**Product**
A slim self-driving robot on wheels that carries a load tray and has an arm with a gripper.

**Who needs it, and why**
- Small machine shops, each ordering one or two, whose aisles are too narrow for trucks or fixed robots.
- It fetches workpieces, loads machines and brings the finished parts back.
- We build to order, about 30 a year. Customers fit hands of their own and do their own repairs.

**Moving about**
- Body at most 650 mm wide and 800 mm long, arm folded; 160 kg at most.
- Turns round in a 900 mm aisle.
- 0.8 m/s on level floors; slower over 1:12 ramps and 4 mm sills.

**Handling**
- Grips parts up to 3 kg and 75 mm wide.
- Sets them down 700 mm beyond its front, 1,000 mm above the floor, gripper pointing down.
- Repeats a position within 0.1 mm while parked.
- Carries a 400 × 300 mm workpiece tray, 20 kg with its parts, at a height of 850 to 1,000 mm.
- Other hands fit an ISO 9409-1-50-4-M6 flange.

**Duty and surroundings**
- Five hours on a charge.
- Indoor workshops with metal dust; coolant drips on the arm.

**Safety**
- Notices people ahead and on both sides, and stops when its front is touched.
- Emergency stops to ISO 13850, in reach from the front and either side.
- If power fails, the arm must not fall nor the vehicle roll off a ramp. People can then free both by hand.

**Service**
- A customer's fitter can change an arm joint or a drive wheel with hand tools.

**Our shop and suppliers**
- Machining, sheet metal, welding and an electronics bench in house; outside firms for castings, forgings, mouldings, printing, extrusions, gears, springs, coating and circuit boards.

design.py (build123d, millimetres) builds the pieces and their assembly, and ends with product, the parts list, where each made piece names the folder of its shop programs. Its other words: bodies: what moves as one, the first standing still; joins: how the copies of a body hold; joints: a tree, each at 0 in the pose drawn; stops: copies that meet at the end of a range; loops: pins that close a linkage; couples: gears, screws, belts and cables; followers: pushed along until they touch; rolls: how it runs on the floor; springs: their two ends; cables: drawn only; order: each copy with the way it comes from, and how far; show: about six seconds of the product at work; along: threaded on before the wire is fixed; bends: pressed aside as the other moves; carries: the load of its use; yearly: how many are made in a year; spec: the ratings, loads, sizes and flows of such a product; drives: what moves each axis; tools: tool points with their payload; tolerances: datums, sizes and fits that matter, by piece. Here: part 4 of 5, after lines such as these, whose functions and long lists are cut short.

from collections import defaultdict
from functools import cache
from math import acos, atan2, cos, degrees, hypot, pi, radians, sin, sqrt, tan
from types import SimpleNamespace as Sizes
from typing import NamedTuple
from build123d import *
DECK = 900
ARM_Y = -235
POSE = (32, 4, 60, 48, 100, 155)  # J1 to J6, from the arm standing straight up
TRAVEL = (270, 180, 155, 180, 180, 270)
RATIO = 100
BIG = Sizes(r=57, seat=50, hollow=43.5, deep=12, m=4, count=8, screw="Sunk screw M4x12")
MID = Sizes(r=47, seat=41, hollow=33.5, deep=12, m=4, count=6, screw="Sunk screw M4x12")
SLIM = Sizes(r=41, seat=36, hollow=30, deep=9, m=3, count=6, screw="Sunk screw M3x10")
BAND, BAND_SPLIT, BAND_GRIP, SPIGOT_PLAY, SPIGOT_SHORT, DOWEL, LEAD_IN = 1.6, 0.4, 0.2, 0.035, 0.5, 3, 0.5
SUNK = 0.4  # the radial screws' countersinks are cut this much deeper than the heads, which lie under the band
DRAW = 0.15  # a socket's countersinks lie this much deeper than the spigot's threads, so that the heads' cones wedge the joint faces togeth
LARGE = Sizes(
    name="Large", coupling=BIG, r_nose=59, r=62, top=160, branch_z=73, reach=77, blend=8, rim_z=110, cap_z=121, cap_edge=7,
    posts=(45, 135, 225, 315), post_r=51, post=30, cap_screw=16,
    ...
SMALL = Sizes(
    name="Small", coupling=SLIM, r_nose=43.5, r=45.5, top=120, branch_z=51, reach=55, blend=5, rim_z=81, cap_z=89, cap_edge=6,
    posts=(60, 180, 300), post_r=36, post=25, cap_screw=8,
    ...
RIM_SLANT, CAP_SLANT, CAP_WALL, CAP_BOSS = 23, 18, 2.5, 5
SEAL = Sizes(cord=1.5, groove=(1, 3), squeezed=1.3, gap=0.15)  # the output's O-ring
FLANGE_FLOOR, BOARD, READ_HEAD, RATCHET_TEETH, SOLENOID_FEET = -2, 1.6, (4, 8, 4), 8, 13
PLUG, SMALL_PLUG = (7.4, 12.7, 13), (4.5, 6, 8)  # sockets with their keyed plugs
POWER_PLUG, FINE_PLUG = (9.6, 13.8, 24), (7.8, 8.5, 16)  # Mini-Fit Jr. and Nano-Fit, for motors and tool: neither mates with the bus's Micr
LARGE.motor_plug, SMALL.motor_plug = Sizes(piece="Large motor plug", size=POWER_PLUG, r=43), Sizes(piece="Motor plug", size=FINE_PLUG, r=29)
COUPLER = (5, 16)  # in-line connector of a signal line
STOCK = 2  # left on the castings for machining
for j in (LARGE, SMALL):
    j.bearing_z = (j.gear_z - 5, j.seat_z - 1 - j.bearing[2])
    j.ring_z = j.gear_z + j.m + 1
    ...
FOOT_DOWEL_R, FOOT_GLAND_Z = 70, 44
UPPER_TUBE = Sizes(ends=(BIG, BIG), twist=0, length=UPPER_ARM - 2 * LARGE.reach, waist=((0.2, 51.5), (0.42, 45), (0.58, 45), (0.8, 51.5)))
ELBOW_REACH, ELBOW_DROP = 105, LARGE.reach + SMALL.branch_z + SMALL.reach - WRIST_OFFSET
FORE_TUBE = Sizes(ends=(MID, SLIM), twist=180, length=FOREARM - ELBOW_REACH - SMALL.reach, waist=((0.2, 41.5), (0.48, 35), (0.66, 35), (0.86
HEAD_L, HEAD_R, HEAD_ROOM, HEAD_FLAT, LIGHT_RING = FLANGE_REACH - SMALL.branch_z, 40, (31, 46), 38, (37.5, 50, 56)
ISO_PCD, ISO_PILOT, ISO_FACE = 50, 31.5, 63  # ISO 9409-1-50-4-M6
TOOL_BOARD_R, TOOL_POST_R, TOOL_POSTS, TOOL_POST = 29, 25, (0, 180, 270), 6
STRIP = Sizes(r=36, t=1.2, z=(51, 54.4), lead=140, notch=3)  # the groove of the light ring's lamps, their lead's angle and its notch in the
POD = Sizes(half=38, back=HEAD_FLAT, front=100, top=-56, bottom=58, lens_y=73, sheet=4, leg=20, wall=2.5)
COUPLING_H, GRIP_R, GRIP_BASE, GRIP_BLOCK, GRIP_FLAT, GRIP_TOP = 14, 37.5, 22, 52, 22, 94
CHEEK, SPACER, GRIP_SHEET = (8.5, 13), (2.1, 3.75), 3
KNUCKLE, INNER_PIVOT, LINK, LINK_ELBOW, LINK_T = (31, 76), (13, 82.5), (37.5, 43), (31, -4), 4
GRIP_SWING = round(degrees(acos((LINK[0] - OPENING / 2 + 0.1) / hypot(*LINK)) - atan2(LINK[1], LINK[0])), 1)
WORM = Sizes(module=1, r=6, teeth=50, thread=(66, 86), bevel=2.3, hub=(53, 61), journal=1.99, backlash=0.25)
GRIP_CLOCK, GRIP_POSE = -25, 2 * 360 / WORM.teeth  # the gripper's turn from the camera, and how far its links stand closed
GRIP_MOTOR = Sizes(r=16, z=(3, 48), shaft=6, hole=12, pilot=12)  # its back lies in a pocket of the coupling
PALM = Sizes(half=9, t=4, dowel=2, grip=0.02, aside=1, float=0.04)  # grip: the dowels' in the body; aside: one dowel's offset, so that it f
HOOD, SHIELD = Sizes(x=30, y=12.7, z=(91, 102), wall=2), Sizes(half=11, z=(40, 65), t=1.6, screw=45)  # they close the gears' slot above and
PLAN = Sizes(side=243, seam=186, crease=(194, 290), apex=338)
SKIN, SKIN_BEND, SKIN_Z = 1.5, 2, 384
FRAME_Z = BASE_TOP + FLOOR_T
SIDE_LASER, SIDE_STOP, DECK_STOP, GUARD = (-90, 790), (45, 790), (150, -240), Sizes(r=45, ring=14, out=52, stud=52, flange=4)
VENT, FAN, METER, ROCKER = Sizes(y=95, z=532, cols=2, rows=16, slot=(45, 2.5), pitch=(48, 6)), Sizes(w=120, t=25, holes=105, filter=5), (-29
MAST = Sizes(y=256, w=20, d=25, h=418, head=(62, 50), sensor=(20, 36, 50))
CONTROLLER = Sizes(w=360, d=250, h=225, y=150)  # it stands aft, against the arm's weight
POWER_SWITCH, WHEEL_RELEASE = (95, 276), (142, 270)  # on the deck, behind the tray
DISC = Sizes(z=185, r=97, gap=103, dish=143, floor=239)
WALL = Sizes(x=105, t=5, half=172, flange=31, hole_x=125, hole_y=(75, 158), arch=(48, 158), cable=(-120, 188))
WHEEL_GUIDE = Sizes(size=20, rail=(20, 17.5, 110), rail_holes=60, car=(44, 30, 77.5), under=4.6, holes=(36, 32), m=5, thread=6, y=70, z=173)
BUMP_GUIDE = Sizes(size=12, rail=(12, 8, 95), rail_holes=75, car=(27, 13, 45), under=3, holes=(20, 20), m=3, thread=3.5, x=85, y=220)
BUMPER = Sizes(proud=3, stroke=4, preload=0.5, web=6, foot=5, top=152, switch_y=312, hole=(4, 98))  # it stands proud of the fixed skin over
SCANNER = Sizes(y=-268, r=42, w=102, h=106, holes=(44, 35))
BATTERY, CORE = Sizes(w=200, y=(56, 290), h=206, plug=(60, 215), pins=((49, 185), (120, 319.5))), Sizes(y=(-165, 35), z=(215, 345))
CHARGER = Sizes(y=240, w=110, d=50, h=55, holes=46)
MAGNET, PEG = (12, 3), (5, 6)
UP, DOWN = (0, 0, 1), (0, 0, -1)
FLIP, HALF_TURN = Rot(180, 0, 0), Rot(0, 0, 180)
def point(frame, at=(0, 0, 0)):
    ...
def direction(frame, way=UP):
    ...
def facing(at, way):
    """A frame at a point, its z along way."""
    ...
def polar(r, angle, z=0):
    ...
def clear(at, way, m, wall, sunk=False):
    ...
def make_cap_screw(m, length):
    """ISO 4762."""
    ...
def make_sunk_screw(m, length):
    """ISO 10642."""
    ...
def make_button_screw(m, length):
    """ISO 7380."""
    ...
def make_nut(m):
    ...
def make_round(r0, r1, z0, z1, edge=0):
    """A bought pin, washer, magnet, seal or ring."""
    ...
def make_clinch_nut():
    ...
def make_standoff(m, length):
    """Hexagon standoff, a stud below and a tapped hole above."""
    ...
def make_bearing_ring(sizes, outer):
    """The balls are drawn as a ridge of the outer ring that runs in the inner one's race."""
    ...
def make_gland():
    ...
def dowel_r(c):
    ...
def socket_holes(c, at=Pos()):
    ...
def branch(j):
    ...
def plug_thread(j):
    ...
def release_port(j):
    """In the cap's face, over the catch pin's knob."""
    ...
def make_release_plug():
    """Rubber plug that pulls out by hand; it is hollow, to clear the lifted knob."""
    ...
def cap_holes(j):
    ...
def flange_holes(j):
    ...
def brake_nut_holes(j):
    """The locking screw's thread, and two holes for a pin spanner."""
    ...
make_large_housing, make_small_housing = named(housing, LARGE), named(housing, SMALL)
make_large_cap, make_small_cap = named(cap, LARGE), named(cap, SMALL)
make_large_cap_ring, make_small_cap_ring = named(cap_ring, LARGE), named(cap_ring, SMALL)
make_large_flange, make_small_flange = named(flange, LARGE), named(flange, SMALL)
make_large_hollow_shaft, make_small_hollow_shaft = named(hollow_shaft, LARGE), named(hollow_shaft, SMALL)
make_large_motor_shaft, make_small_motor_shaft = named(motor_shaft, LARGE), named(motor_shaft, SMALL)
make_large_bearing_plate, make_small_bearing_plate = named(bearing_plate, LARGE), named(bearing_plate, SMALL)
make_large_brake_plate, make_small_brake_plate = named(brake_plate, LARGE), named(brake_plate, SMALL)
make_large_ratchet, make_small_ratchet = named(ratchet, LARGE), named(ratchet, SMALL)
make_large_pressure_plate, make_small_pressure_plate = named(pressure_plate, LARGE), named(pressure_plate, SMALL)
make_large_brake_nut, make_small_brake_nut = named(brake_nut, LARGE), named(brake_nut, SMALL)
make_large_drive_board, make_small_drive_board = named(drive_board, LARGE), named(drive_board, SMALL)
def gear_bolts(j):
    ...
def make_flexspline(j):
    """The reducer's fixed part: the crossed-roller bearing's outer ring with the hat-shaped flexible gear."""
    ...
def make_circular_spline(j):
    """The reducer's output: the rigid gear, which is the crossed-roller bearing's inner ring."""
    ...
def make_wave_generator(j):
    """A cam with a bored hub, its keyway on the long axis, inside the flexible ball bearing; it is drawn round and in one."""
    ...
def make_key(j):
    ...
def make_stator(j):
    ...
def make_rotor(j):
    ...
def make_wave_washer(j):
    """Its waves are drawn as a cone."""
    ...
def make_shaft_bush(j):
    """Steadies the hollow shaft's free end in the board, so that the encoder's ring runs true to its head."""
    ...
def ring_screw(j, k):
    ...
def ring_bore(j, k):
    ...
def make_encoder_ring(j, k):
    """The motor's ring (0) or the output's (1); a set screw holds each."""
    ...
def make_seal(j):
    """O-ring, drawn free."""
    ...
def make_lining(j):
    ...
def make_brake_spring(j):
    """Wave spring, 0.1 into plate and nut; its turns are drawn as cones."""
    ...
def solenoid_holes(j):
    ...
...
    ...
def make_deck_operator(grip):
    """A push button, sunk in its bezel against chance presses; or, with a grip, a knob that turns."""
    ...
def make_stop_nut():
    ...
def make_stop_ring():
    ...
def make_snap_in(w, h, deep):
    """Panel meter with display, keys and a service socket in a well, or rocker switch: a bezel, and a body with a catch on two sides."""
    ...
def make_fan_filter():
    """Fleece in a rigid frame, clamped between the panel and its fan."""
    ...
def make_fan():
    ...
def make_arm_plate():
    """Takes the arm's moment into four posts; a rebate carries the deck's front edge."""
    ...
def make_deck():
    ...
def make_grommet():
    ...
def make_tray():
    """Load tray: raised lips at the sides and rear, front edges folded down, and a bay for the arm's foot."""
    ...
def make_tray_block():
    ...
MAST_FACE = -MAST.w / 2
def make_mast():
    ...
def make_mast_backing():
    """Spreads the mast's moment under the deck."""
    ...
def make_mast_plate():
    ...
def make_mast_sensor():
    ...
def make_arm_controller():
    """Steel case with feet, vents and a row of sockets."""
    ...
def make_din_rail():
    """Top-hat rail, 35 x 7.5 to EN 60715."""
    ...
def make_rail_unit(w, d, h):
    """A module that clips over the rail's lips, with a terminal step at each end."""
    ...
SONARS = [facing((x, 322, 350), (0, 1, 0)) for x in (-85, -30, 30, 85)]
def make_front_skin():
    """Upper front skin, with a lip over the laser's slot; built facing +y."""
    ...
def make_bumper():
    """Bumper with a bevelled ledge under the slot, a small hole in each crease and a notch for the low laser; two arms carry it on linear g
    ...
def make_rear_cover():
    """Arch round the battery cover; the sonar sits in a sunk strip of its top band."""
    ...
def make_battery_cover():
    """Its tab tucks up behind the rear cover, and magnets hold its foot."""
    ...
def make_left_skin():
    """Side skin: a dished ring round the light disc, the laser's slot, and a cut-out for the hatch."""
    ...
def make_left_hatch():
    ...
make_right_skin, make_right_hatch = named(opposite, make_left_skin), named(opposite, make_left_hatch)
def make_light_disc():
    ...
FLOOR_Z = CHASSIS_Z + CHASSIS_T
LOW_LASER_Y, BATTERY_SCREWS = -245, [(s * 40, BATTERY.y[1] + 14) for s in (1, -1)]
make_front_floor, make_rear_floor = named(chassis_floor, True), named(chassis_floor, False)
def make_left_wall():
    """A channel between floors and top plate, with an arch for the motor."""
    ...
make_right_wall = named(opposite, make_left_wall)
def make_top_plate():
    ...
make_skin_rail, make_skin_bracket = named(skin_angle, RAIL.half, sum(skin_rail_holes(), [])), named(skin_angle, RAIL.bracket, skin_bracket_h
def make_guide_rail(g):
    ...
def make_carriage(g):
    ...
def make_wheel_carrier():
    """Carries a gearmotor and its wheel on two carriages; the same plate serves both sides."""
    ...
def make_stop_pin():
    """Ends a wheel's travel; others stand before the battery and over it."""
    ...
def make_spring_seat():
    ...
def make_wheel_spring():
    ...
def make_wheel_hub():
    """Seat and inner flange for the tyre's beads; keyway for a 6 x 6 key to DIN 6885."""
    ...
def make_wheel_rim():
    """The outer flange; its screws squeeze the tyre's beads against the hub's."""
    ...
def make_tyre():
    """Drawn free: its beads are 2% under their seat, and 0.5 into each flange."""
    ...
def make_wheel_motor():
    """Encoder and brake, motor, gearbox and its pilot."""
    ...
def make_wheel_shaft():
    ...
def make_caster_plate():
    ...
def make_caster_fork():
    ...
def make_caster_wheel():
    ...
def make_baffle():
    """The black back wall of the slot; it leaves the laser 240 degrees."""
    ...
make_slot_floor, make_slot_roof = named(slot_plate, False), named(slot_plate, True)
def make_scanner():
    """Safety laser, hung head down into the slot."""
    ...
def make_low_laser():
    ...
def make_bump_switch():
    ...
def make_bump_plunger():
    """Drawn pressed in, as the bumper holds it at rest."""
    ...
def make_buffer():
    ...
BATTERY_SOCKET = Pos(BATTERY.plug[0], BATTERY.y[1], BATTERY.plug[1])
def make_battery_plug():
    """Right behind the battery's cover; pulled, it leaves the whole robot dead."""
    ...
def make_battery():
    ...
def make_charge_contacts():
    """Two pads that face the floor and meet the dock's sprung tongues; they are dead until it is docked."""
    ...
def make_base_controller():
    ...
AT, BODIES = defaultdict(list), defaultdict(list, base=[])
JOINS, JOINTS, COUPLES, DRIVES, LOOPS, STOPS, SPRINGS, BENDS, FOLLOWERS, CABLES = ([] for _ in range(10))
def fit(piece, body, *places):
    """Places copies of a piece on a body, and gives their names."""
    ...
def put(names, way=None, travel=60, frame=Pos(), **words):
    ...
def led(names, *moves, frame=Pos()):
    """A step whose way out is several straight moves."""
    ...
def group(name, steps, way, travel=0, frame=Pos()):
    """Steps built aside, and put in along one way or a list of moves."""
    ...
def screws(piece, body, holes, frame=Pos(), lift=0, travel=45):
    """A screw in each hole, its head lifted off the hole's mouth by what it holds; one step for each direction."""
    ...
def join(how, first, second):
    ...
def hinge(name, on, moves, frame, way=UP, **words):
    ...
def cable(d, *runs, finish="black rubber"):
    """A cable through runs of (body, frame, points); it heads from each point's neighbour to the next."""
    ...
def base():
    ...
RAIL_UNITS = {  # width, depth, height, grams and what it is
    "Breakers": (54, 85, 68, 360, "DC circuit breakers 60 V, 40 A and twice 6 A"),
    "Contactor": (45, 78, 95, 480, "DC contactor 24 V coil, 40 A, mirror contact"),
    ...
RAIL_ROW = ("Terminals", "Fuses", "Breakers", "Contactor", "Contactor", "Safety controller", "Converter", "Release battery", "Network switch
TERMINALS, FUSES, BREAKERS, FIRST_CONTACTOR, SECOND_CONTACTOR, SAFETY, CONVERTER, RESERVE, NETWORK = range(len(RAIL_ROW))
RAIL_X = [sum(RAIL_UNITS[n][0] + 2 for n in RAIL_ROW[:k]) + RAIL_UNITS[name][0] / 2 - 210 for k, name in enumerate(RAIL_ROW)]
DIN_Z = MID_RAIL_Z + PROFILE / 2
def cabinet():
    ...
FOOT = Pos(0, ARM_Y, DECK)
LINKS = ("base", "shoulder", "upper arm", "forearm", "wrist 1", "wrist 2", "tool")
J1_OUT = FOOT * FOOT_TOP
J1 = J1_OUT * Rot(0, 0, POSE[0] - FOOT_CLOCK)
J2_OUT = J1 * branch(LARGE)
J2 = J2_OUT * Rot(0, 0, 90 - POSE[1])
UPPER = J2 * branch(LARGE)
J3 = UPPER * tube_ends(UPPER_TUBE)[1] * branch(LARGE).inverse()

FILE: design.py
J3_OUT = J3 * Rot(0, 0, 180 - POSE[2])
FORE = J3_OUT * ELBOW_END
J4 = FORE * tube_ends(FORE_TUBE)[1] * branch(SMALL).inverse()
J4_OUT = J4 * Rot(0, 0, POSE[3] - 90)
J5 = J4_OUT * branch(SMALL).inverse()
J5_OUT = J5 * Rot(0, 0, -90 - POSE[4])
J6 = J5_OUT * branch(SMALL).inverse()
J6_OUT = J6 * Rot(0, 0, POSE[5])
TOOL = J6_OUT * HEAD_SOCKET.inverse()
# Each module: its size, the frames of housing and output, their links, and the sense of its angle
MODULES = ((LARGE, J1, J1_OUT, 1, 0, 1), (LARGE, J2, J2_OUT, 2, 1, -1), (LARGE, J3, J3_OUT, 2, 3, -1), (SMALL, J4, J4_OUT, 3, 4, 1), (SMALL, J5, J5_OUT, 4, 5, -1), (SMALL, J6, J6_OUT, 5, 6, 1))
BRAKE_SPRINGS = ("Base brake spring", "Shoulder brake spring", "Elbow brake spring", *["Wrist brake spring"] * 3)


def dowel(c, body, at, spigot):
    pin = fit("Dowel 3x8", body, at * Pos(dowel_r(c), 0, SPIGOT_SHORT - c.deep - 3.2))
    join("press", pin, spigot)
    return put(pin, DOWN, 15, at)


def radial_screws(c, body, at):
    """Each stands in its thread, and bears on the near side of its countersink."""
    return screws(c.screw, body, socket_holes(c, Pos(0, 0, DRAW))[:-1], at, DRAW - SUNK, 15)


def coupled(c, body, at, socket, band_name):
    """The radial screws of a coupling, and the band over them."""
    cover = fit(band_name, body, at)
    join("clamp", cover, socket)
    return radial_screws(c, body, at) + [put(cover, in_place="opened")]


def over_rim(j, k, way, high):
    """From below the board, up through a notch and over to plug k."""
    rim, r, angle, top = j.board_r - 1.8, j.plug_r[k], j.plugs[k], j.board_z + BOARD + high
    arch = [polar(rim + (r - rim) * f, way + (angle - way) * f, top + 11 * sin(acos(1 - 2 * f))) for f in (0, 0.15, 0.5, 0.85, 1)]
    return [polar(rim, way, j.board_z - 3), polar(rim, way, j.board_z + 4), *arch]


def motor_lead(j):
    start, way = j.plugs[2], j.ways[2] + 2
    rise = [polar(j.rise_r, start, z) for z in (j.stator[3], j.ledge + 6)] + [polar(j.post_r - 2, (start + way) / 2, j.board_z - 14)]
    return rise + over_rim(j, 2, way, j.motor_plug.size[2])


def brake_lead(j):
    """From the solenoid's side round to its notch."""
    (angle, d, _), way, z = j.solenoid, j.ways[2] - 3, j.board_z - 15
    side = [polar(j.pin[0], a, z) for a in (angle + degrees(d / 2 / j.pin[0]), (angle + way) / 2, way - 12)]
    return side + [polar(j.post_r, way - 2, z + 4)] + over_rim(j, 3, way, SMALL_PLUG[2])


LINE_SIDES = {"Large": (1.5, -1.5), "Small": (0,)}  # the camera's line and, as far as the forearm, the part sensor's


def coupler_at(j, side):
    """Over the board, between the hollow shaft and the signal lines' notch."""
    r = (j.tube[1] + j.board_r - COUPLER[1]) / 2 - 2
    return Rot(0, 0, j.ways[0]) * facing((r, 2 * side, j.disc_z[1] + 17), (1, 0, 0))


def module(k):
    """Builds joint k aside, from the output end and then from the cap end; gives its steps and its housing."""
    j, at, out, on, to, sense = MODULES[k]
    name, link, driven, n = f"J{k + 1}", LINKS[on], LINKS[to], j.name
    rotor, pin, slipping = f"{name} rotor", f"{name} catch pin", f"{name} ratchet"
    case, stator = fit(f"{n} housing", link, at), fit(f"{n} stator", link, at)
    gear = fit(f"{n} flexspline", link, at) + fit(f"{n} circular spline", driven, out) + fit(f"{n} wave generator", rotor, at)
    shaft, magnets_ = fit(f"{n} motor shaft", rotor, at), fit(f"{n} rotor", rotor, at)
    plate, flange_, tube = fit(f"{n} bearing plate", link, at), fit(f"{n} flange", driven, out), fit(f"{n} hollow shaft", driven, out)
    inner = fit(f"{n} bearing inner", rotor, *[at * Pos(0, 0, z) for z in j.bearing_z])
    outer = fit(f"{n} bearing outer", driven, out * Pos(0, 0, j.bearing_z[0])) + fit(f"{n} bearing outer", link, at * Pos(0, 0, j.bearing_z[1]))
    seal, key, wheel = fit(f"{n} seal", driven, out * Pos(0, 0, j.nose + sum(SEAL.groove) / 2)), fit(f"{n} key", rotor, at), fit(f"{n} ratchet", slipping, at)
    pressers, linings = (fit(f"{n} {piece}", rotor, *[at * Pos(0, 0, z) for z in zs]) for piece, zs in (("pressure plate", j.press_z), ("lining", j.lining_z)))
    spring, nut = fit(BRAKE_SPRINGS[k], rotor, at), fit(f"{n} brake nut", rotor, at)
    discs = fit(f"{n} motor encoder ring", rotor, at) + fit(f"{n} output encoder ring", driven, at)
    washer, steady = fit(f"{n} wave washer", link, at), fit(f"{n} shaft bush", link, at)
    solenoid = fit(f"{n} solenoid", link, at) + fit(f"{n} catch pin", pin, at)
    board = fit(f"{n} drive board", link, at * Pos(0, 0, j.board_z))
    parts = {ref: at * Pos(0, 0, j.board_z) * place for ref, place in board_parts(j).items()}
    over = [name for piece, ref in (("Bus plug", "J1"), ("Branch plug", "J2"), (j.motor_plug.piece, "J3"), ("Brake plug", "J4"), ("Output read head", "J6")) for name in fit(piece, link, parts[ref])]
    under = fit("Motor read head", link, parts["J5"])
    cable(j.lead, (link, at, motor_lead(j)), finish="orange plastic")
    cable(1.5, (link, at, brake_lead(j)), finish="red plastic")
    # Each plug is drawn in one with its socket: the socket is soldered, and the plug pulls off
    for how, a, b in (("glue", stator, case), ("glue", magnets_, shaft), ("press", inner + gear[2:], shaft), ("press", tube, flange_), ("glue", outer[1:], plate), ("glue", steady, board),
                      ("glue", linings[:1], pressers[:1]), ("glue", linings[1:], pressers[1:]), ("solder", over + under, board)):
        join(how, a, b)
    cartridge = [put(gear)] + group(f"{name} shaft", [put(shaft), put(key, (1, 0, 0), 10, at)], UP, 50, at)
    cartridge += [put([inner[0], outer[0]], DOWN, 20, at), put([inner[1], outer[1]], UP, 90, at), put(washer, UP, 90, at), put(plate, UP, 90, at), put(magnets_, UP, 70, at)]
    steps = [put(case), put(stator, DOWN, 90, at)] + group(f"{name} cartridge", cartridge, DOWN, 120, at)
    steps += screws(f"Cap screw M{j.m}x{j.bolt}", link, gear_bolts(j), at, travel=60) + screws("Set screw", link, plug_thread(j), at)
    steps += group(f"{name} output", [put(flange_), put(seal, UP, 20, at), put(tube, UP, 20, at), dowel(j.coupling, driven, out, flange_)], DOWN, 140, at)
    steps += screws(f"Cap screw M{j.m}x{j.out_bolt}", driven, flange_holes(j), out)
    steps += [put(fit(f"{n} brake plate", link, at), UP, 80, at), put(fit(f"Standoff M3x{j.post}", link, *[at * Pos(polar(j.post_r, a, j.ledge + j.plate)) for a in j.posts]), UP, 70, at)]
    steps += [put([piece], UP, 70, at) for piece in (pressers[0], linings[0], *wheel, linings[1], pressers[1], *spring, *nut)]
    steps += screws("Locking screw", rotor, brake_nut_holes(j)[0], at, j.ratchet[0] + 4 - j.lining_r, 25) + [put(solenoid, UP, 70, at)]
    ring_on = lambda r, body: [put([discs[r]], UP, 50, at)] + screws("Set screw", body, ring_screw(j, r), at, ring_bore(j, r) - 0.02 + 4 - j.disc_r, 25)
    steps += screws("Cap screw M3x16", link, solenoid_holes(j), at) + ring_on(0, rotor)
    steps += group(f"{name} board", [put(board), put(under, DOWN, 10, at), put(over + steady, UP, 10, at)], UP, 50, at)
    steps += [put(fit(f"Standoff M3x{j.post}", link, *[at * Pos(polar(j.post_r, a, j.board_z + BOARD)) for a in j.posts]), UP, 40, at)] + ring_on(1, driven)
    lid, wedge, gasket = fit(f"{n} cap", link, at), fit(f"{n} cap ring", link, at), fit(f"{n} gasket", link, at * Pos(0, 0, j.rim_z) * Rot(0, -RIM_SLANT, 0))
    join("glue", wedge, lid)
    stopper = fit("Release plug", link, at * release_port(j))
    join("snap", stopper, lid)
    join("glue", gasket, case)
    couplers = fit("Line coupler", link, *[at * coupler_at(j, side) for side in LINE_SIDES[j.name]])
    closing = [put(couplers, UP, 30, at), put(gasket, UP, 80, at)] + group(f"{name} cap", [put(lid), put(wedge, DOWN, 30, at), put(stopper, UP, 20, at)], UP, 80, at) + screws(f"Button screw M3x{j.cap_screw}", link, cap_holes(j), at)
    parent, child, way = (driven, link, sense) if on > to else (link, driven, sense)
    hinge(name, parent, child, at, (0, 0, way), range=[-TRAVEL[k] - POSE[k], TRAVEL[k] - POSE[k]])
    hinge(rotor, link, rotor, at * Pos(0, 0, j.seat_z), (0, 0, way if on < to else -way))
    hinge(slipping, rotor, slipping, at * Pos(0, 0, j.ratchet_z + j.plate / 2), holds_by=linings[1:] + wheel)
    COUPLES.append({"follows": rotor, "drive": name, "ratio": RATIO + 1, "between": [gear[2], gear[1]], "unit": True})
    DRIVES.append({"joint": name, "by": stator + magnets_, "rated": j.rated, "peak": j.peak, "speed": j.speed, "brake": True})
    JOINTS.append({"name": pin, "type": "slide", "on": link, "moves": pin, "at": list(point(at, polar(j.pin[0], j.solenoid[0], j.ratchet_z))), "axis": list(direction(at, DOWN)), "range": [0, j.stroke]})
    DRIVES.append({"joint": pin, "by": solenoid, "rated": j.pull, "peak": 2 * j.pull, "speed": 200})
    return steps, case, closing


def arm():
    foot, gland = fit("Foot", "base", FOOT), fit("Gland", "base", FOOT * facing((0, 61, FOOT_GLAND_Z), (0, 1, 0)))
    pins = fit("Dowel 6x14", "base", *[FOOT * Pos(h.at) * Pos(0, 0, -8) for h in foot_holes()[1]])
    join("press", pins, ["Arm plate-1"])
    steps = [put(pins, UP)] + group("foot", [put(foot), put(gland, (0, 1, 0))], UP, 80)
    steps += [put(fit("Washer M10", "base", *[FOOT * Pos(h.at) for h in foot_holes()[0]]), UP, 70)] + screws("Cap screw M10x25", "base", foot_holes()[0], FOOT, 2, 80)
    built, shoulder, closing = module(0)
    steps += group("J1", built, UP, 30, J1) + radial_screws(FOOT_SOCKET, "base", J1_OUT) + closing
    built, case, closing = module(1)
    steps += group("J2", built, UP, 30, J2) + coupled(BIG, "shoulder", J2_OUT, shoulder, "Large band") + closing
    tube, ends = fit("Upper arm", "upper arm", UPPER), [UPPER * at for at in tube_ends(UPPER_TUBE)]
    steps += group("upper arm", [put(tube)] + [dowel(BIG, "upper arm", at, tube) for at in ends], UP, 30, UPPER) + coupled(BIG, "upper arm", ends[0], case, "Large band")
    built, case, closing = module(2)
    steps += group("J3", built, UP, 30, UPPER) + coupled(BIG, "upper arm", ends[1], case, "Large band") + closing
    elbow = fit("Elbow", "forearm", J3_OUT)
    steps += [put(elbow, DOWN, 30, J3)] + coupled(BIG, "forearm", J3_OUT, elbow, "Elbow band") + screws("Button screw M3x8", "forearm", elbow_thread(), J3_OUT, 0.05)
    tube, ends = fit("Forearm", "forearm", FORE), [FORE, J4 * branch(SMALL)]
    steps += group("forearm", [put(tube), dowel(MID, "forearm", ends[0], tube), dowel(SLIM, "forearm", ends[1], tube)], UP, 30, FORE) + coupled(MID, "forearm", FORE, elbow, "Forearm band")
    connector, bush = fit("Cable joint", "forearm", FORE * CABLE_JOINT), fit("Cable bush", "forearm", FORE * LEAD_OUT)
    join("glue", connector, tube)  # its saddle is bonded, and ties hold it in the saddle; they are one piece here
    join("press", bush, tube)
    steps += [put(connector, (1, 0, 0), 20, FORE * CABLE_JOINT), put(bush, UP, 10, FORE * LEAD_OUT)]
    for k, socket in ((3, ends[1]), (4, J4_OUT), (5, J5_OUT)):
        built, case, closing = module(k)
        steps += group(f"J{k + 1}", built, DOWN, 30, socket) + coupled(SLIM, LINKS[k], socket, case, "Small band") + closing
    return steps


# ---------------------------------------------------------------- Tool head and gripper
TOOL_BOARD = TOOL * Pos(0, 0, HEAD_ROOM[1] - HEAD_L - TOOL_POST) * Rot(0, 180, 0)


def tool_head():
    head, strip, light = (fit(name, "tool", TOOL) for name in ("Tool head", "Light strip", "Light ring"))
    fittings = fit("Head button", "tool", TOOL * HEAD_BUTTON) + fit("Head socket", "tool", TOOL * HEAD_PLUG)
    join("glue", strip + light, head)
    posts = [TOOL * Pos(h.at) * FLIP for h in head_holes()[1]]
    steps = [put(head), put(strip, in_place="wound"), put(light, UP, 30, TOOL), put(fittings[:1], UP, 20, TOOL * HEAD_BUTTON), put(fittings[1:], UP, 20, TOOL * HEAD_PLUG)]
    board = fit("Tool board", "tool", TOOL_BOARD)
    plugs = fit("Bus plug", "tool", TOOL_BOARD * TOOL_PLUGS["J1"]) + fit("Tool plug", "tool", TOOL_BOARD * TOOL_PLUGS["J2"]) + fit("Light plug", "tool", TOOL_BOARD * TOOL_PLUGS["J3"])
    join("solder", plugs, board)
    steps += [put(fit(f"Standoff M3x{TOOL_POST}", "tool", *posts), DOWN, 60, TOOL)] + group("tool board", [put(board), put(plugs, DOWN, 10, TOOL)], DOWN, 50, TOOL)
    steps += screws("Cap screw M3x6", "tool", head_holes()[1], TOOL, TOOL_POST + BOARD)
    steps = group("tool head", steps, UP, 30, TOOL) + coupled(SLIM, "tool", J6_OUT, head, "Head band")
    bracket, bush = fit("Camera bracket", "tool", TOOL), fit("Cable bush", "tool", TOOL * facing((0, POD.back + POD.sheet, POD_CABLE_Z), (0, 1, 0)))
    join("press", bush, bracket)
    steps += [put(bracket, (0, 1, 0), 30, TOOL), put(bush, (0, 1, 0), 10, TOOL)] + screws("Button screw M4x10", "tool", head_holes()[2][:4], TOOL, POD.sheet)
    steps += [led(fit("Camera", "tool", TOOL), (0, 0, -5), (0, 60, 0), frame=TOOL)] + screws("Button screw M3x8", "tool", camera_threads(), TOOL, POD.sheet)
    steps += [put(fit("Camera shell", "tool", TOOL), (0, 1, 0), 80, TOOL)]
    return steps + screws("Tapping screw", "tool", [clear(p, DOWN, 3, POD.sheet) for p in POD_LID_SCREWS], TOOL)


GRIP = TOOL * Rot(0, 0, GRIP_CLOCK)

def finger(k, at, body):
    """One finger: the geared outer link, the inner link and the tip form a parallelogram."""
    outer, inner, tip = f"outer link {k}", f"inner link {k}", f"finger {k}"
    swung = lambda p: Pos(p[0], 0, p[1]) * Rot(0, -GRIP_POSE, 0) * Pos(-p[0], 0, -p[1])
    outer_at, inner_at, end = at * swung(KNUCKLE), at * swung(INNER_PIVOT), (OUTER_END[0], 0, OUTER_END[1])
    tip_at = at * Pos(Vector(point(swung(KNUCKLE), end)) - Vector(end))
    across = lambda frame, p, y=0: frame * facing((p[0], y, p[1]), (0, 1, 0))
    wheel = fit(("Right sector", "Left sector")[k - 1], outer, outer_at * Plane((KNUCKLE[0], 0, KNUCKLE[1]), (1, 0, 0), (0, -1, 0)).location)
    plates = fit("Outer link", outer, *[outer_at * Pos(0, s * (1.5 * LINK_T + 0.05)) for s in (1, -1)])
    bars = fit("Inner link", inner, *[inner_at * Pos(0, s * (CHEEK[1] + 0.2 + LINK_T / 2)) for s in (1, -1)])
    key, wrist = fit("Dowel 3x16", outer, across(outer_at, SECTOR_PIN, -8)), fit("Dowel 4x16", outer, *[across(outer_at, p, -8) for p in (OUTER_END, ELBOW_PIN)])
    pivot, long_pin = fit("Dowel 4x26", "tool", across(at, KNUCKLE, -CHEEK[1])), fit("Dowel 4x35", inner, across(inner_at, INNER_END, -17.5))
    stubs = fit("Dowel 4x10", "tool", across(at, INNER_PIVOT, CHEEK[0]), across(at, INNER_PIVOT, -CHEEK[0] - 10))
    spacers = fit("Finger spacer", inner, across(inner_at, INNER_END, LINK_T + 0.05), across(inner_at, INNER_END, -CHEEK[1] - 0.15))
    blade, pad = fit("Fingertip", tip, tip_at), fit("Finger pad", tip, tip_at)
    for how, a, b in (("press", key, wheel + plates), ("press", wrist, plates), ("press", long_pin, bars), ("press", pivot + stubs, body), ("glue", pad, blade)):
        join(how, a, b)
    inward, y = (-1, 0, 0), (0, 1, 0)

    def bushed(link, on, frame, pins, middle, piece="Link bush", length=LINK_T):
        """A link with its bushes pressed in."""
        bushes = fit(piece, on, *[across(frame, p, middle - length / 2) for p in pins])
        join("press", bushes, [link])
        return [put([link]), put(bushes, y, 15, at)]

    sides = [bushed(link, outer, outer_at, [KNUCKLE], s * (1.5 * LINK_T + 0.05)) for link, s in zip(plates, (1, -1))]
    stays = [bushed(link, inner, inner_at, [INNER_PIVOT], s * (CHEEK[1] + 0.2 + LINK_T / 2)) for link, s in zip(bars, (1, -1))]
    built = bushed(*fit("Finger", tip, tip_at), tip, tip_at, [OUTER_END, INNER_END], 0, "Finger bush", 2 * LINK_T)
    built = group(f"fingertip {k}", built + [put(blade, inward, 20, at)] + screws("Sunk screw M3x10", tip, fingertip_holes(), tip_at) + [put(pad, inward, 20, at)], y, 20, at)
    linked = [*sides[1], put(key + wrist, y, 20, at), put(wheel, y, 20, at), *built, *group(f"outer plate {k}", sides[0], y, 20, at)]
    steps = group(outer, linked, (1, 0, 0), 60, at) + [put(pivot + stubs[:1], y, 40, at), put(stubs[1:], (0, -1, 0), 20, at)] + group(f"far stay {k}", stays[1], (0, -1, 0), 20, at)
    steps += [put(spacers[1:], inward, 12, at), put(long_pin, (0, -1, 0), 50, at), put(spacers[:1], y, 20, at)] + group(f"near stay {k}", stays[0], y, 20, at)
    closing = (0, -1, 0)
    hinge(outer, "tool", outer, at * Pos(KNUCKLE[0], 0, KNUCKLE[1]), closing)
    hinge(inner, "tool", inner, at * Pos(INNER_PIVOT[0], 0, INNER_PIVOT[1]), closing)
    hinge(tip, outer, tip, tip_at * Pos(end), closing)
    LOOPS.append({"between": [tip, inner], "at": list(point(tip_at, (INNER_END[0], 0, INNER_END[1]))), "axis": list(direction(at, closing))})
    return steps, wheel


def worm_turn(swing):
    """The worm's angle, from the pose as drawn, for links that are closed by swing."""
    return round((swing - GRIP_POSE) * WORM.teeth)


def gripper():
    coupling, pin = fit("Coupling", "tool", GRIP), fit("Dowel 6x14", "tool", GRIP * Pos(0, ISO_PCD / 2, -6))
    join("press", pin, coupling)
    steps = group("coupling", [put(coupling), put(pin, DOWN, 20, GRIP)], UP, 30, GRIP) + screws("Cap screw M6x14", "tool", coupling_holes()[0], GRIP)
    top, motor_holes, _, side = gripper_body_holes()
    body, worm = fit("Gripper body", "tool", GRIP), fit("Worm", "worm", GRIP)
    motor = fit("Gripper motor", "tool", GRIP) + fit("Gripper motor shaft", "worm", GRIP)
    built = [put(body), put(motor, DOWN, 60, GRIP)] + screws("Sunk screw M3x8", "tool", motor_holes[:2], GRIP, travel=60)
    built += [put(fit("Thrust ring", "tool", GRIP), UP, 60, GRIP), put(worm, UP, 60, GRIP)]
    built += screws("Set screw", "worm", worm_holes(), GRIP, GRIP_MOTOR.shaft / 2 - 0.5 + 4 - WORM.r - WORM.module)
    pins = fit("Dowel 2x8", "tool", *[GRIP * Pos(x, y, GRIP_TOP - 4.2) for x, y in PALM_DOWELS])
    join("press", pins, body)
    built += [put(pins, UP, 20, GRIP), put(fit("Palm", "tool", GRIP), UP, 20, GRIP)] + screws("Cap screw M2.5x10", "tool", palm_holes()[0], GRIP)
    hinge("worm", "tool", "worm", GRIP * Pos(0, 0, KNUCKLE[1]), range=[worm_turn(0), worm_turn(GRIP_SWING)])
    for k, at in ((1, GRIP), (2, GRIP * HALF_TURN)):
        more, wheel = finger(k, at, body)
        built += more
        COUPLES.append({"follows": f"outer link {k}", "drive": "worm", "ratio": 1 / WORM.teeth, "between": wheel + worm})
    built += [put(fit("Gear hood", "tool", GRIP), UP, 90, GRIP)] + screws("Button screw M2.5x8", "tool", palm_holes()[1], GRIP, HOOD.z[1] - GRIP_TOP - PALM.t, 90)
    for at, hole in zip((GRIP, GRIP * HALF_TURN), side[-2:]):
        built += [put(fit("Gear shield", "tool", at), (1, 0, 0), 20, at)] + screws("Button screw M3x8", "tool", [hole], GRIP, SHIELD.t)
    # 150 mm/s, or 235 N at a standstill; then the worm holds. The 6.4 A of that pulse flow in 0.5 ohm of winding: 20 W, or 0.9 A from the 24 V rail
    DRIVES.append({"joint": "worm", "by": motor, "rated": 0.45, "peak": 1.5, "speed": 4300})
    steps += group("gripper", built, UP, 30, GRIP) + screws("Cap screw M4x16", "tool", top[:4], GRIP, travel=170)
    steps += [put(fit("Gripper bracket", "tool", GRIP), (0, -1, 0), 20, GRIP)] + screws("Button screw M3x8", "tool", side[:2], GRIP, GRIP_SHEET)
    return steps + [put(fit("Small sensor", "tool", GRIP * GRIP_SENSOR_AT), (0, -1, 0), 20, GRIP)] + screws("Cap screw M3x14", "tool", small_sensor_holes(), GRIP * GRIP_SENSOR_AT)


# ---------------------------------------------------------------- Cables
def shaft_run(k):
    """Up joint k's hollow shaft, and over to the bus plug on its board."""
    j, at, out, on, to, _ = MODULES[k]
    r, z = (j.pin[0] + 4) / 2, max(j.disc_z[1] + 5, j.board_z + BOARD + PLUG[2] + 1)
    arch = [polar(r - r * cos(radians(a)), j.plugs[0], z + r * sin(radians(a))) for a in (0, 45, 90, 135, 180)]
    return [(LINKS[to], out, [(0, 0, 4), (0, 0, 20)]), (LINKS[on], at, [(0, 0, z - 15), *arch, polar(2 * r, j.plugs[0], j.board_z + BOARD + PLUG[2])])]


def branch_run(k):
    """From the plug on joint k's board down through a notch, over the ledge and out of the branch."""
    j, at, _, on, _, _ = MODULES[k]
    way, lip = j.ways[1], j.ledge + STOCK + j.harness / 2 + 1.5
    below = [polar(j.board_r - 4, 0.7 * way, lip + 8), polar(j.room, 0.25 * way, lip), (j.reach + FLANGE_FLOOR, 0, j.branch_z + j.tube[1] / 2 - 0.5)]
    return [(LINKS[on], at, over_rim(j, 1, way, PLUG[2])[::-1] + below)]


def signal_run(k, side=0):
    """A signal line through joint k: up the hollow shaft beside the harness, through its coupler, down through a notch and out of the branch."""
    j, at, out, on, to, _ = MODULES[k]
    spot = lambda r, z, angle=j.ways[0]: tuple(Vector(polar(r, angle, z)) + Vector(polar(side, angle + 90)))
    r, rim, top, lip = j.tube[1] - 3, j.board_r - 1.5, j.disc_z[1] + 5, j.ledge + STOCK + 4
    coupler = [point(coupler_at(j, side), (0, 0, z)) for z in (-2, 0, COUPLER[1], COUPLER[1] + 2)]
    way = [spot(r, 20), spot(r, top), spot(r + 2, top + 7), *coupler, spot(rim - 3, top + 7), spot(rim, top - 5), spot(rim, j.board_z - 4),
           spot(rim - 1, lip + 7, 0.8 * j.ways[0]), spot(j.room + 1, lip, j.ways[0] / 2), (j.reach + FLANGE_FLOOR, side - r, j.branch_z - 1)]
    return [(LINKS[to], at, [spot(r, 2)]), (LINKS[on], at, way)]


def back(runs):
    return [(body, frame, points[::-1]) for body, frame, points in runs[::-1]]


def wiring():
    world, z = Pos(), DECK + 5.5
    # Arm: a hybrid cable to the foot; there it parts into a harness from board to board and two signal lines, all of loose strands that twist in the shafts.
    # Each lead ends in a plug in every joint, and every plug passes a hollow shaft, so that a joint comes out as a unit
    socket_y, top = CONTROLLER.y + CONTROLLER.d / 2 - 25, FRAME_Z + CONTROLLER.h + 15
    cable(8, ("base", world, [(60, socket_y, top), (60, socket_y + 10, top + 50), (50, 235, 790), (46, DECK_GROMMET[1], 860), (46, DECK_GROMMET[1], z), (30, 292, z + 16), (-20, 292, z),
                              (-150, 262, z), (-225, 225, z), (-236, 170, z + 1), (-236, 30, z + 5), (-236, -170, z + 1), (-225, -218, z), (-180, -236, z), (-135, -234, z + 2), (-99, -222, DECK + 16),
                              (-81, -190, DECK + 33), (-62, -148, DECK + 43), (-28, -118, DECK + 44), (0, -138, DECK + FOOT_GLAND_Z), (0, ARM_Y + 55, DECK + FOOT_GLAND_Z)]))
    cable(6, ("base", FOOT, [(0, 55, FOOT_GLAND_Z), (0, 22, FOOT_GLAND_Z), (0, 6, FOOT_GLAND_Z + 7), (0, 0, FOOT_GLAND_Z + 22)]), *shaft_run(0))
    cable(6, *branch_run(0), ("shoulder", J2_OUT, [(0, 0, 20)]), *shaft_run(1)[1:])
    cable(6, *branch_run(1), ("upper arm", UPPER, [(0, 0, 60), (0, 0, UPPER_TUBE.length - 60)]), *back(branch_run(2)))
    cable(SMALL.harness, *back(shaft_run(2)), ("forearm", J3_OUT, [(0, 0, -20), (12, 0, -48), (45, 0, -ELBOW_DROP)]), ("forearm", FORE, [(0, 0, 0), (0, 0, FORE_TUBE.length - 40)]), *back(branch_run(3)))
    for k in (3, 4):
        cable(SMALL.harness, *back(shaft_run(k)), *back(branch_run(k + 1)))
    cable(SMALL.harness, *back(shaft_run(5)), ("tool", TOOL_BOARD, [(0, 0, BOARD + PLUG[2])]))

    def to_foot(side):
        """From the elbow down to the gland."""
        bend = [("forearm", FORE, [(side, -8, 0)]), ("forearm", J3_OUT, [(45, side - 6, -ELBOW_DROP), (14, side - 6, -48), (6, side - 3, -20)])]
        tube = [("upper arm", UPPER, [(8, side, UPPER_TUBE.length - 60), (8, side, 60)])]
        foot = [("base", FOOT, [(6, side, FOOT_GLAND_Z + 14), (5, 22 + side, FOOT_GLAND_Z + 2), (side, 55, FOOT_GLAND_Z)])]
        return bend + signal_run(2, side) + tube + back(signal_run(1, side)) + back(signal_run(0, side)) + foot

    # Tool head: the camera's line through all six joints, the gripper's socket, the lamps, the button, and the part sensor's cable round the wrist
    camera = [(0, POD.lens_y, POD.bottom - POD.sheet - 62), (0, 68, -28), (0, 50, POD_CABLE_Z), (0, 32, POD_CABLE_Z), (0, 22, -39), (0, 12, -46), (0, 4, -49)]
    cable(2.5, ("tool", TOOL, camera), *signal_run(5), *signal_run(4), *signal_run(3), ("forearm", FORE, [(1.5, -8, FORE_TUBE.length - 40)]), *to_foot(1.5), finish="blue plastic")
    px, py, pz = point(TOOL.inverse() * TOOL_BOARD * TOOL_PLUGS["J2"], (0, 0, FINE_PLUG[2]))
    cable(2, ("tool", TOOL, [(px, py - 2, pz), (px, py - 4, pz - 6), (-8, -8, pz - 10), (8, -14, -39), polar(23, -45, -31), polar(30, -45, -30)]))
    plug = point(TOOL.inverse() * TOOL_BOARD * TOOL_PLUGS["J3"], (0, 0, SMALL_PLUG[2]))
    lamps = [point(STRIP_LEAD, (0, 0, z)) for z in (0, -11)] + [polar(TOOL_BOARD_R - 1, STRIP.lead, z) for z in (-23, -33)] + [polar(25.5, STRIP.lead + 9, -38), (*plug[:2], plug[2] - 3), plug]
    for s, colour in ((1, "red plastic"), (-1, "black rubber")):
        cable(1.2, ("tool", TOOL, [(px + s, py + 3, pz), (px + s, py + 3, pz - 5 + s), (-7, 10, pz - 7 + s), (8, 9, -36 + s), polar(22, 30, s - 30), polar(30, 30, s - 30)]), finish=colour)
        cable(1, ("tool", TOOL * Rot(0, 0, s), lamps), finish=colour)
    cable(4, ("tool", TOOL, [polar(44, -45, -30), polar(56, -45, -26), polar(68, -44, -6), polar(64, -58, 18), polar(52, -88, 29)]), ("tool", GRIP, [(0, -34, 30), (0, -GRIP_MOTOR.r, 30)]))
    joint = lambda z: point(CABLE_JOINT, (0, 0, z))
    cable(4, ("tool", GRIP, [(31, -31, 84), (33, -33, 60), (44, -18, 30)]), ("tool", TOOL, [(46, -14, 23), (47, 12, 20), (42, 36, 10), (45, 58, -8), (46, 68, -40)]),
          ("wrist 2", J6, [(-3, -75, 33), (16, -68, 80), (-6, -44, 122), (-40, -30, 118), (-50, -67, 65), (-50, -104, 24)]),
          ("forearm", J4, [(-96, -112, 52), (-88, -90, 72), (-64, -55, 100), (-36, -16, 123), (-7, 1, 127), (21, 1, 127), (44, -8, 118)]), ("forearm", FORE, [joint(50), joint(42)]))
    cable(3, ("forearm", FORE, [joint(-42), joint(-52), polar(48, 225, 128), *[point(LEAD_OUT, (0, 0, z)) for z in (7, -7)], polar(12, 215, 100)]), *to_foot(-1.5))
    # Cabinet: rail gear, panels, buttons and mast
    y = -RAIL_SCREWS[0][1]
    unit = lambda k, s, dx=0: (RAIL_X[k] + dx, y + s * (RAIL_UNITS[RAIL_ROW[k]][1] / 2 - 7), DIN_Z + 0.6 * RAIL_UNITS[RAIL_ROW[k]][2])
    rise = lambda k, s, dx=0, h=40: [unit(k, s, dx), (unit(k, s, dx)[0], unit(k, s)[1] + s * 4, unit(k, s)[2] + h)]
    for a, b, s, d in ((TERMINALS, BREAKERS, -1, 7), (TERMINALS, FUSES, -1, 7), (BREAKERS, FIRST_CONTACTOR, 1, 6), (FIRST_CONTACTOR, SECOND_CONTACTOR, -1, 6), (BREAKERS, CONVERTER, -1, 4),
                       *[(CONVERTER, k, 1, 4) for k in (SAFETY, NETWORK, RESERVE)], (CONVERTER, FUSES, -1, 4), (SAFETY, SECOND_CONTACTOR, -1, 3), (SAFETY, FIRST_CONTACTOR, -1, 3)):
        first, last = rise(a, s, 10, 32), rise(b, s, -10, 32)
        cable(d, ("base", world, [*first, ((first[1][0] + last[1][0]) / 2, y + s * 62, max(first[1][2], last[1][2]) + 22), *last[::-1]]), finish="red plastic" if d >= 6 else "black rubber")
    riser = lambda x, dy=0: [(x, RISER[1] + dy, 392), (x, RISER[1] + dy + 15, 520), (x, -32, 690), (x, -24, 785)]
    from_core = lambda x: [(x, CORE.y[1] - 30, CORE.z[1] + 6), (x, CORE.y[1] - 42, 364), (x, -35, 367), *riser(x, 15)]
    for k, d, plug in ((SECOND_CONTACTOR, 8, 0), (BREAKERS, 4, -5), (SAFETY, 4, 120), (NETWORK, 5, -60)):
        cable(d, ("base", world, [*rise(k, 1, 0, 45), ((RAIL_X[k] + plug) / 2, 20, 800), (plug, socket_y - 30, top + 70), (plug, socket_y, top)]))
    for k, x, d in ((TERMINALS, -55, 12), (SECOND_CONTACTOR, -20, 10), (SAFETY, 20, 5), (NETWORK, 55, 5)):
        cable(d, ("base", world, [*from_core(x), *rise(k, 1, -12, 60)[::-1]]))
    from_switch = lambda at, dx=0: [(at[0] + dx, at[1], DECK - 42), (at[0] + dx, at[1] - 6, DECK - 70), (at[0] + dx - 5, at[1] - 50, DECK - 85)]
    for at, x in ((POWER_SWITCH, 2), (WHEEL_RELEASE, 72)):
        cable(4, ("base", world, [*from_switch(at), (x, 20, 825), *from_core(x)[::-1]]))
    cable(4, ("base", world, [*from_switch(WHEEL_RELEASE, 5), (RAIL_X[RESERVE], 10, 820), *rise(RESERVE, 1, 12, 55)[::-1]]))
    for s in (1, -1):
        inner = s * (PLAN.side - SKIN)
        cable(4, ("base", world, [(s * (PLAN.side - 39), *SIDE_STOP), (s * 170, SIDE_STOP[0], SIDE_STOP[1] + 8), (s * 40 + 70, 0, 830), *rise(SAFETY, 1, 6 * s + 6, 60)[::-1]]))
        for k, dz in ((SAFETY, 4), (NETWORK, -4)):
            cable(5, ("base", world, [(s * (PLAN.side - 33), SIDE_LASER[0], SIDE_LASER[1] + dz), (s * 190, SIDE_LASER[0] + 5, 800 + dz), (s * 170, -45, 825 + dz), *rise(k, 1, 5 * s, 70)[::-1]]))
        for (py, pz), deep, k in (((VENT.y, VENT.z), FAN.filter + FAN.t, FUSES), (METER[:2], 20, FUSES), (ROCKER, 16, SAFETY)):
            cable(2.5, ("base", world, [(inner - s * deep, py, pz), (s * 200, py, pz + 8), (s * 196, py, pz + 40), (s * 196, py / 5, 650), (s * 170, -30, 790), *rise(k, 1, 4 * s, 60)[::-1]]))
    cable(4, ("base", world, [(*DECK_STOP, DECK - 42), (DECK_STOP[0] - 5, DECK_STOP[1] + 6, DECK - 66), (100, -200, 815), *rise(SAFETY, -1, 0, 45)[::-1]]))
    below = [(DECK_GROMMET[0] - 4, DECK_GROMMET[1] + 4, DECK - 30), (0, 262, 790), (-110, socket_y, top + 70), (-120, socket_y, top)]
    cable(4, ("base", world, [(0, MAST.y - 31, DECK + MAST.h - 50), (0, MAST.y - 33, DECK + MAST.h - 75), (0, MAST.y - 52, 1204), (2, MAST.y - 66, 1138), (14, MAST.y - 16, 1082), (13, MAST.y + 6, 1020),
                              (16, MAST.y + 8, 950), (DECK_GROMMET[0] - 6, DECK_GROMMET[1] - 4, DECK + 10), *below]))
    cable(3, ("base", world, [(MAST_FACE - 5, MAST.y + 10, DECK + 44), (-12, MAST.y + 22, DECK + 42), (10, MAST.y + 26, DECK + 32), (DECK_GROMMET[0] - 6, DECK_GROMMET[1] + 5, DECK + 10), *below]))
    # Base: battery, charging contacts, lasers, bumper, sonar and disc lights
    nose = lambda x, z: [(x, CORE.y[0] - 18, z), (x, CORE.y[0], z)]
    px, py, pz = point(BATTERY_SOCKET, (0, 25, 12))
    cable(12, ("base", world, [(px, py, pz), (px, py, pz + 70), (px, py - 12, 326), (px - 2, py - 45, 336), (45, 160, 336), (5, 80, 340), (-10, 45, 349), (-10, CORE.y[1] - 15, CORE.z[1] + 3)]), finish="red plastic")
    cable(8, ("base", world, [(0, CHARGER.y - CHARGER.d / 2, 86), (0, 95, 86), (0, 58, 88), (0, 40, 112), (0, 36, 165), (0, 20, 198), (0, 16, CORE.z[0])]), finish="red plastic")
    cable(6, ("base", world, [(0, SCANNER.y + SCANNER.w / 2, 290), *nose(0, 290)]))
    to_safety = lambda x: [(x, -184, 335), (x, -165, 358), (x, -115, 367), *riser(x, -15), *rise(SAFETY, 1, x / 10, 55)[::-1]]
    cable(5, ("base", world, [(30, SCANNER.y + SCANNER.w / 2, 290), (32, -196, 298), *to_safety(36)]))
    cable(5, ("base", world, [(0, LOW_LASER_Y + 30, 85), (0, -195, 85), (0, -175, 103), (0, -172, 150), (0, -140, 195), (0, -136, CORE.z[0])]))
    for s in (1, -1):
        switch = [(s * (BUMP_GUIDE.x - 14), -BUMPER.switch_y, FLOOR_Z + 5), (s * 60, -308, 116), (s * 56, -296, 131), (s * 56, -275, 135), (s * 60, -205, 138), (s * 62, -184, 160), (s * 66, -180, 230)]
        cable(3, ("base", world, [*switch, *to_safety(s * 70)]))
        py, pz = WALL.cable
        cable(3, ("base", world, [(s * DISC.floor, -45, 242), (s * 222, -55, 244), (s * 170, py + 10, 235), (s * 128, py, pz + 8), (s * 110, py, pz), (s * 92, py, pz), (s * 80, py, pz + 12), (s * 80, py, CORE.z[0])]))
        for at in SONARS[2:]:
            x = s * at.position.X
            cable(2.5, ("base", world, [(x, at.position.Y, 350), (x, 300, 348), (x, 260, 346), (x * 0.9 + 10 * s, 110, 352), (x * 0.6 + 20 * s, CORE.y[1] + 5, 349), (x * 0.6 + 20 * s, CORE.y[1] - 15, 348)]))


ORDER = base() + cabinet() + arm() + tool_head() + gripper()
wiring()


def copies(name, piece):
    return [at * piece for at in AT[name]]


if __name__ == "__main__":
    assembly = Compound(children=[
        AT["Front floor"][0] * make_front_floor(),  # Front floor-1
        AT["Rear floor"][0] * make_rear_floor(),  # Rear floor-1
        AT["Left wall"][0] * make_left_wall(),  # Left wall-1
        AT["Right wall"][0] * make_right_wall(),  # Right wall-1
        *copies("Button screw M6x12", make_button_screw(6, 12)),  # Button screw M6x12
        *copies("Caster plate", make_caster_plate()),  # Caster plate
        *copies("Caster fork", make_caster_fork()),  # Caster fork
        *copies("Caster wheel", make_caster_wheel()),  # Caster wheel
        *copies("Button screw M6x10", make_button_screw(6, 10)),  # Button screw M6x10
        AT["Low laser"][0] * make_low_laser(),  # Low laser-1
        *copies("Cap screw M4x12", make_cap_screw(4, 12)),  # Cap screw M4x12
        AT["Charge contacts"][0] * make_charge_contacts(),  # Charge contacts-1
        *copies("Button screw M5x10", make_button_screw(5, 10)),  # Button screw M5x10
        *copies("Wheel guide rail", make_guide_rail(WHEEL_GUIDE)),  # Wheel guide rail
        *copies("Wheel carriage", make_carriage(WHEEL_GUIDE)),  # Wheel carriage
        *copies("Stop pin", make_stop_pin()),  # Stop pin
        *copies("Cap screw M8x16", make_cap_screw(8, 16)),  # Cap screw M8x16
        *copies("Button screw M6x16", make_button_screw(6, 16)),  # Button screw M6x16
        *copies("Wheel carrier", make_wheel_carrier()),  # Wheel carrier
        *copies("Button screw M5x20", make_button_screw(5, 20)),  # Button screw M5x20
        *copies("Wheel gearmotor", make_wheel_motor()),  # Wheel gearmotor
        *copies("Wheel gearmotor shaft", make_wheel_shaft()),  # Wheel gearmotor shaft
        *copies("Cap screw M6x25", make_cap_screw(6, 25)),  # Cap screw M6x25
        *copies("Wide washer", make_round(4.2, 12, 0, 2)),  # Wide washer
        *copies("Cap screw M8x12", make_cap_screw(8, 12)),  # Cap screw M8x12
        *copies("Wheel spring", make_wheel_spring()),  # Wheel spring
        *copies("Spring seat", make_spring_seat()),  # Spring seat
        *copies("Wheel hub", make_wheel_hub()),  # Wheel hub
        *copies("Tyre", make_tyre()),  # Tyre
        *copies("Wheel rim", make_wheel_rim()),  # Wheel rim
        AT["Top plate"][0] * make_top_plate(),  # Top plate-1
        *copies("Skin rail", make_skin_rail()),  # Skin rail
        *copies("Button screw M5x8", make_button_screw(5, 8)),  # Button screw M5x8
        *copies("Bump switch", make_bump_switch()),  # Bump switch
        *copies("Bump plunger", make_bump_plunger()),  # Bump plunger
        *copies("Cap screw M3x16", make_cap_screw(3, 16)),  # Cap screw M3x16
        AT["Bumper"][0] * make_bumper(),  # Bumper-1
        *copies("Bumper guide rail", make_guide_rail(BUMP_GUIDE)),  # Bumper guide rail
        *copies("Bumper carriage", make_carriage(BUMP_GUIDE)),  # Bumper carriage
        *copies("Cap screw M3x10", make_cap_screw(3, 10)),  # Cap screw M3x10
        *copies("Cap screw M3x8", make_cap_screw(3, 8)),  # Cap screw M3x8
        *copies("Buffer", make_buffer()),  # Buffer
        *copies("Nut M5", make_nut(5)),  # Nut M5
        *copies("Standoff M5x55", make_standoff(5, 55)),  # Standoff M5x55
        AT["Slot floor"][0] * make_slot_floor(),  # Slot floor-1
        *copies("Standoff M5x45", make_standoff(5, 45)),  # Standoff M5x45
        AT["Baffle"][0] * make_baffle(),  # Baffle-1
        AT["Slot roof"][0] * make_slot_roof(),  # Slot roof-1
        *copies("Skin bracket", make_skin_bracket()),  # Skin bracket
        AT["Safety laser"][0] * make_scanner(),  # Safety laser-1
        AT["Base controller"][0] * make_base_controller(),  # Base controller-1
        *copies("Cap screw M5x12", make_cap_screw(5, 12)),  # Cap screw M5x12
        AT["Battery"][0] * make_battery(),  # Battery-1
        AT["Battery plug"][0] * make_battery_plug(),  # Battery plug-1
        *copies("Sunk screw M5x12", make_sunk_screw(5, 12)),  # Sunk screw M5x12
        AT["Front skin"][0] * make_front_skin(),  # Front skin-1
        AT["Rear cover"][0] * make_rear_cover(),  # Rear cover-1
        AT["Battery cover"][0] * make_battery_cover(),  # Battery cover-1
        *copies("Magnet", make_round(0, MAGNET[0] / 2, 0, MAGNET[1], 0.2)),  # Magnet
        *copies("Sonar", make_round(0, 8, 0, 16, 0.5)),  # Sonar
        AT["Left skin"][0] * make_left_skin(),  # Left skin-1
        AT["Left hatch"][0] * make_left_hatch(),  # Left hatch-1
        *copies("Disc light", make_round(72, DISC.gap - 0.5, 0, 4)),  # Disc light
        *copies("Light disc", make_light_disc()),  # Light disc
        AT["Right skin"][0] * make_right_skin(),  # Right skin-1
        AT["Right hatch"][0] * make_right_hatch(),  # Right hatch-1
        *copies("Front post", make_front_post()),  # Front post
        *copies("Nose post", make_nose_post()),  # Nose post
        *copies("Rear post", make_rear_post()),  # Rear post
        AT["Cabinet floor"][0] * make_cabinet_floor(),  # Cabinet floor-1
        *copies("Cap screw M6x20", make_cap_screw(6, 20)),  # Cap screw M6x20
        *copies("Frame rail", make_frame_rail()),  # Frame rail
        *copies("Button screw M6x45", make_button_screw(6, 45)),  # Button screw M6x45
        *copies("Cap screw M6x12", make_cap_screw(6, 12)),  # Cap screw M6x12
        AT["Arm controller"][0] * make_arm_controller(),  # Arm controller-1
        AT["DIN rail"][0] * make_din_rail(),  # DIN rail-1
        AT["Terminals"][0] * make_rail_unit(*RAIL_UNITS["Terminals"][:3]),  # Terminals-1
        AT["Fuses"][0] * make_rail_unit(*RAIL_UNITS["Fuses"][:3]),  # Fuses-1
        AT["Release battery"][0] * make_rail_unit(*RAIL_UNITS["Release battery"][:3]),  # Release battery-1
        AT["Breakers"][0] * make_rail_unit(*RAIL_UNITS["Breakers"][:3]),  # Breakers-1
        *copies("Contactor", make_rail_unit(*RAIL_UNITS["Contactor"][:3])),  # Contactor
        AT["Safety controller"][0] * make_rail_unit(*RAIL_UNITS["Safety controller"][:3]),  # Safety controller-1
        AT["Converter"][0] * make_rail_unit(*RAIL_UNITS["Converter"][:3]),  # Converter-1

        AT["Network switch"][0] * make_rail_unit(*RAIL_UNITS["Network switch"][:3]),  # Network switch-1
        AT["Arm plate"][0] * make_arm_plate(),  # Arm plate-1
        *copies("Stop switch", make_stop_switch()),  # Stop switch
        *copies("Stop button", make_stop_head()),  # Stop button
        *copies("Stop nut", make_stop_nut()),  # Stop nut
        *copies("Shell", make_shell()),  # Shell
        *copies("Clinch nut", make_clinch_nut()),  # Clinch nut
        *copies("Cap screw M4x35", make_cap_screw(4, 35)),  # Cap screw M4x35
        AT["Mast"][0] * make_mast(),  # Mast-1
        AT["Mast plate"][0] * make_mast_plate(),  # Mast plate-1
        *copies("Small sensor", make_small_sensor()),  # Small sensor
        AT["Mast sensor"][0] * make_mast_sensor(),  # Mast sensor-1
        *copies("Button screw M3x8", make_button_screw(3, 8)),  # Button screw M3x8
        AT["Deck"][0] * make_deck(),  # Deck-1
        AT["Grommet"][0] * make_grommet(),  # Grommet-1
        AT["Power switch"][0] * make_deck_switch(),  # Power switch-1
        AT["Power knob"][0] * make_deck_operator(12),  # Power knob-1
        AT["Release switch"][0] * make_deck_switch(),  # Release switch-1
        AT["Release button"][0] * make_deck_operator(0),  # Release button-1
        AT["Mast backing"][0] * make_mast_backing(),  # Mast backing-1
        *copies("Cap screw M5x25", make_cap_screw(5, 25)),  # Cap screw M5x25
        *copies("Sunk screw M6x20", make_sunk_screw(6, 20)),  # Sunk screw M6x20
        AT["Left panel"][0] * make_left_panel(),  # Left panel-1
        *copies("Stud M4x35", make_round(0, 2, 0, 35)),  # Stud M4x35
        *copies("Stud M4x15", make_round(0, 2, 0, 15)),  # Stud M4x15
        *copies("Panel meter", make_snap_in(METER[2] - 6, METER[3] - 6, 22)),  # Panel meter
        *copies("Rocker switch", make_snap_in(13.2, 21.6, 18)),  # Rocker switch
        *copies("Fan filter", make_fan_filter()),  # Fan filter
        *copies("Fan", make_fan()),  # Fan
        *copies("Laser guard", make_laser_guard()),  # Laser guard
        *copies("Side laser", make_side_laser()),  # Side laser
        *copies("Nut M4", make_nut(4)),  # Nut M4
        *copies("Stop ring", make_stop_ring()),  # Stop ring
        *copies("Button screw M4x8", make_button_screw(4, 8)),  # Button screw M4x8
        AT["Right panel"][0] * make_right_panel(),  # Right panel-1
        *copies("Tray block", make_tray_block()),  # Tray block
        AT["Tray"][0] * make_tray(),  # Tray-1
        *copies("Button screw M5x35", make_button_screw(5, 35)),  # Button screw M5x35
        AT["Foot"][0] * make_foot(),  # Foot-1
        AT["Gland"][0] * make_gland(),  # Gland-1
        *copies("Dowel 6x14", make_round(0, 3, 0, 14, 0.3)),  # Dowel 6x14
        *copies("Washer M10", make_round(5.25, 10, 0, 2)),  # Washer M10
        *copies("Cap screw M10x25", make_cap_screw(10, 25)),  # Cap screw M10x25
        *copies("Large housing", make_large_housing()),  # Large housing
        *copies("Large stator", make_stator(LARGE)),  # Large stator
        *copies("Large flexspline", make_flexspline(LARGE)),  # Large flexspline
        *copies("Large circular spline", make_circular_spline(LARGE)),  # Large circular spline
        *copies("Large wave generator", make_wave_generator(LARGE)),  # Large wave generator
        *copies("Large motor shaft", make_large_motor_shaft()),  # Large motor shaft
        *copies("Large rotor", make_rotor(LARGE)),  # Large rotor
        *copies("Large bearing plate", make_large_bearing_plate()),  # Large bearing plate
        *copies("Large flange", make_large_flange()),  # Large flange
        *copies("Large hollow shaft", make_large_hollow_shaft()),  # Large hollow shaft
        *copies("Large bearing inner", make_bearing_ring(LARGE.bearing, False)),  # Large bearing inner
        *copies("Large bearing outer", make_bearing_ring(LARGE.bearing, True)),  # Large bearing outer
        *copies("Large seal", make_seal(LARGE)),  # Large seal
        *copies("Large key", make_key(LARGE)),  # Large key
        *copies("Large pressure plate", make_large_pressure_plate()),  # Large pressure plate
        *copies("Large lining", make_lining(LARGE)),  # Large lining
        *copies("Large brake nut", make_large_brake_nut()),  # Large brake nut
        *copies("Large ratchet", make_large_ratchet()),  # Large ratchet
        *copies("Large motor encoder ring", make_encoder_ring(LARGE, 0)),  # Large motor encoder ring
        *copies("Large output encoder ring", make_encoder_ring(LARGE, 1)),  # Large output encoder ring
        *copies("Large wave washer", make_wave_washer(LARGE)),  # Large wave washer
        *copies("Large shaft bush", make_shaft_bush(LARGE)),  # Large shaft bush
        *copies("Large solenoid", make_solenoid(LARGE)),  # Large solenoid
        *copies("Large catch pin", make_catch_pin(LARGE)),  # Large catch pin
        *copies("Large drive board", make_large_drive_board()),  # Large drive board
        *copies("Bus plug", make_board_part(PLUG)),  # Bus plug
        *copies("Output read head", make_board_part(READ_HEAD)),  # Output read head
        *copies("Branch plug", make_board_part(PLUG)),  # Branch plug
        *copies("Large motor plug", make_board_part(POWER_PLUG)),  # Large motor plug
        *copies("Motor plug", make_board_part(FINE_PLUG)),  # Motor plug
        *copies("Brake plug", make_board_part(SMALL_PLUG)),  # Brake plug
        *copies("Motor read head", make_board_part(READ_HEAD)),  # Motor read head
        AT["Base brake spring"][0] * make_brake_spring(LARGE),  # Base brake spring-1
        AT["Shoulder brake spring"][0] * make_brake_spring(LARGE),  # Shoulder brake spring-1
        AT["Elbow brake spring"][0] * make_brake_spring(LARGE),  # Elbow brake spring-1
        *copies("Locking screw", make_round(0, 1.5, -4, 0, 0.3)),  # Locking screw
        *copies("Cap screw M4x40", make_cap_screw(4, 40)),  # Cap screw M4x40
        *copies("Dowel 3x8", make_round(0, 1.5, 0, 8, 0.3)),  # Dowel 3x8
        *copies("Cap screw M4x20", make_cap_screw(4, 20)),  # Cap screw M4x20
        *copies("Large brake plate", make_large_brake_plate()),  # Large brake plate
        *copies("Standoff M3x30", make_standoff(3, 30)),  # Standoff M3x30
        *copies("Set screw", make_round(0, 1.5, -4, 0, 0.3)),  # Set screw
        *copies("Large cap", make_large_cap()),  # Large cap
        *copies("Large cap ring", make_large_cap_ring()),  # Large cap ring
        *copies("Release plug", make_release_plug()),  # Release plug
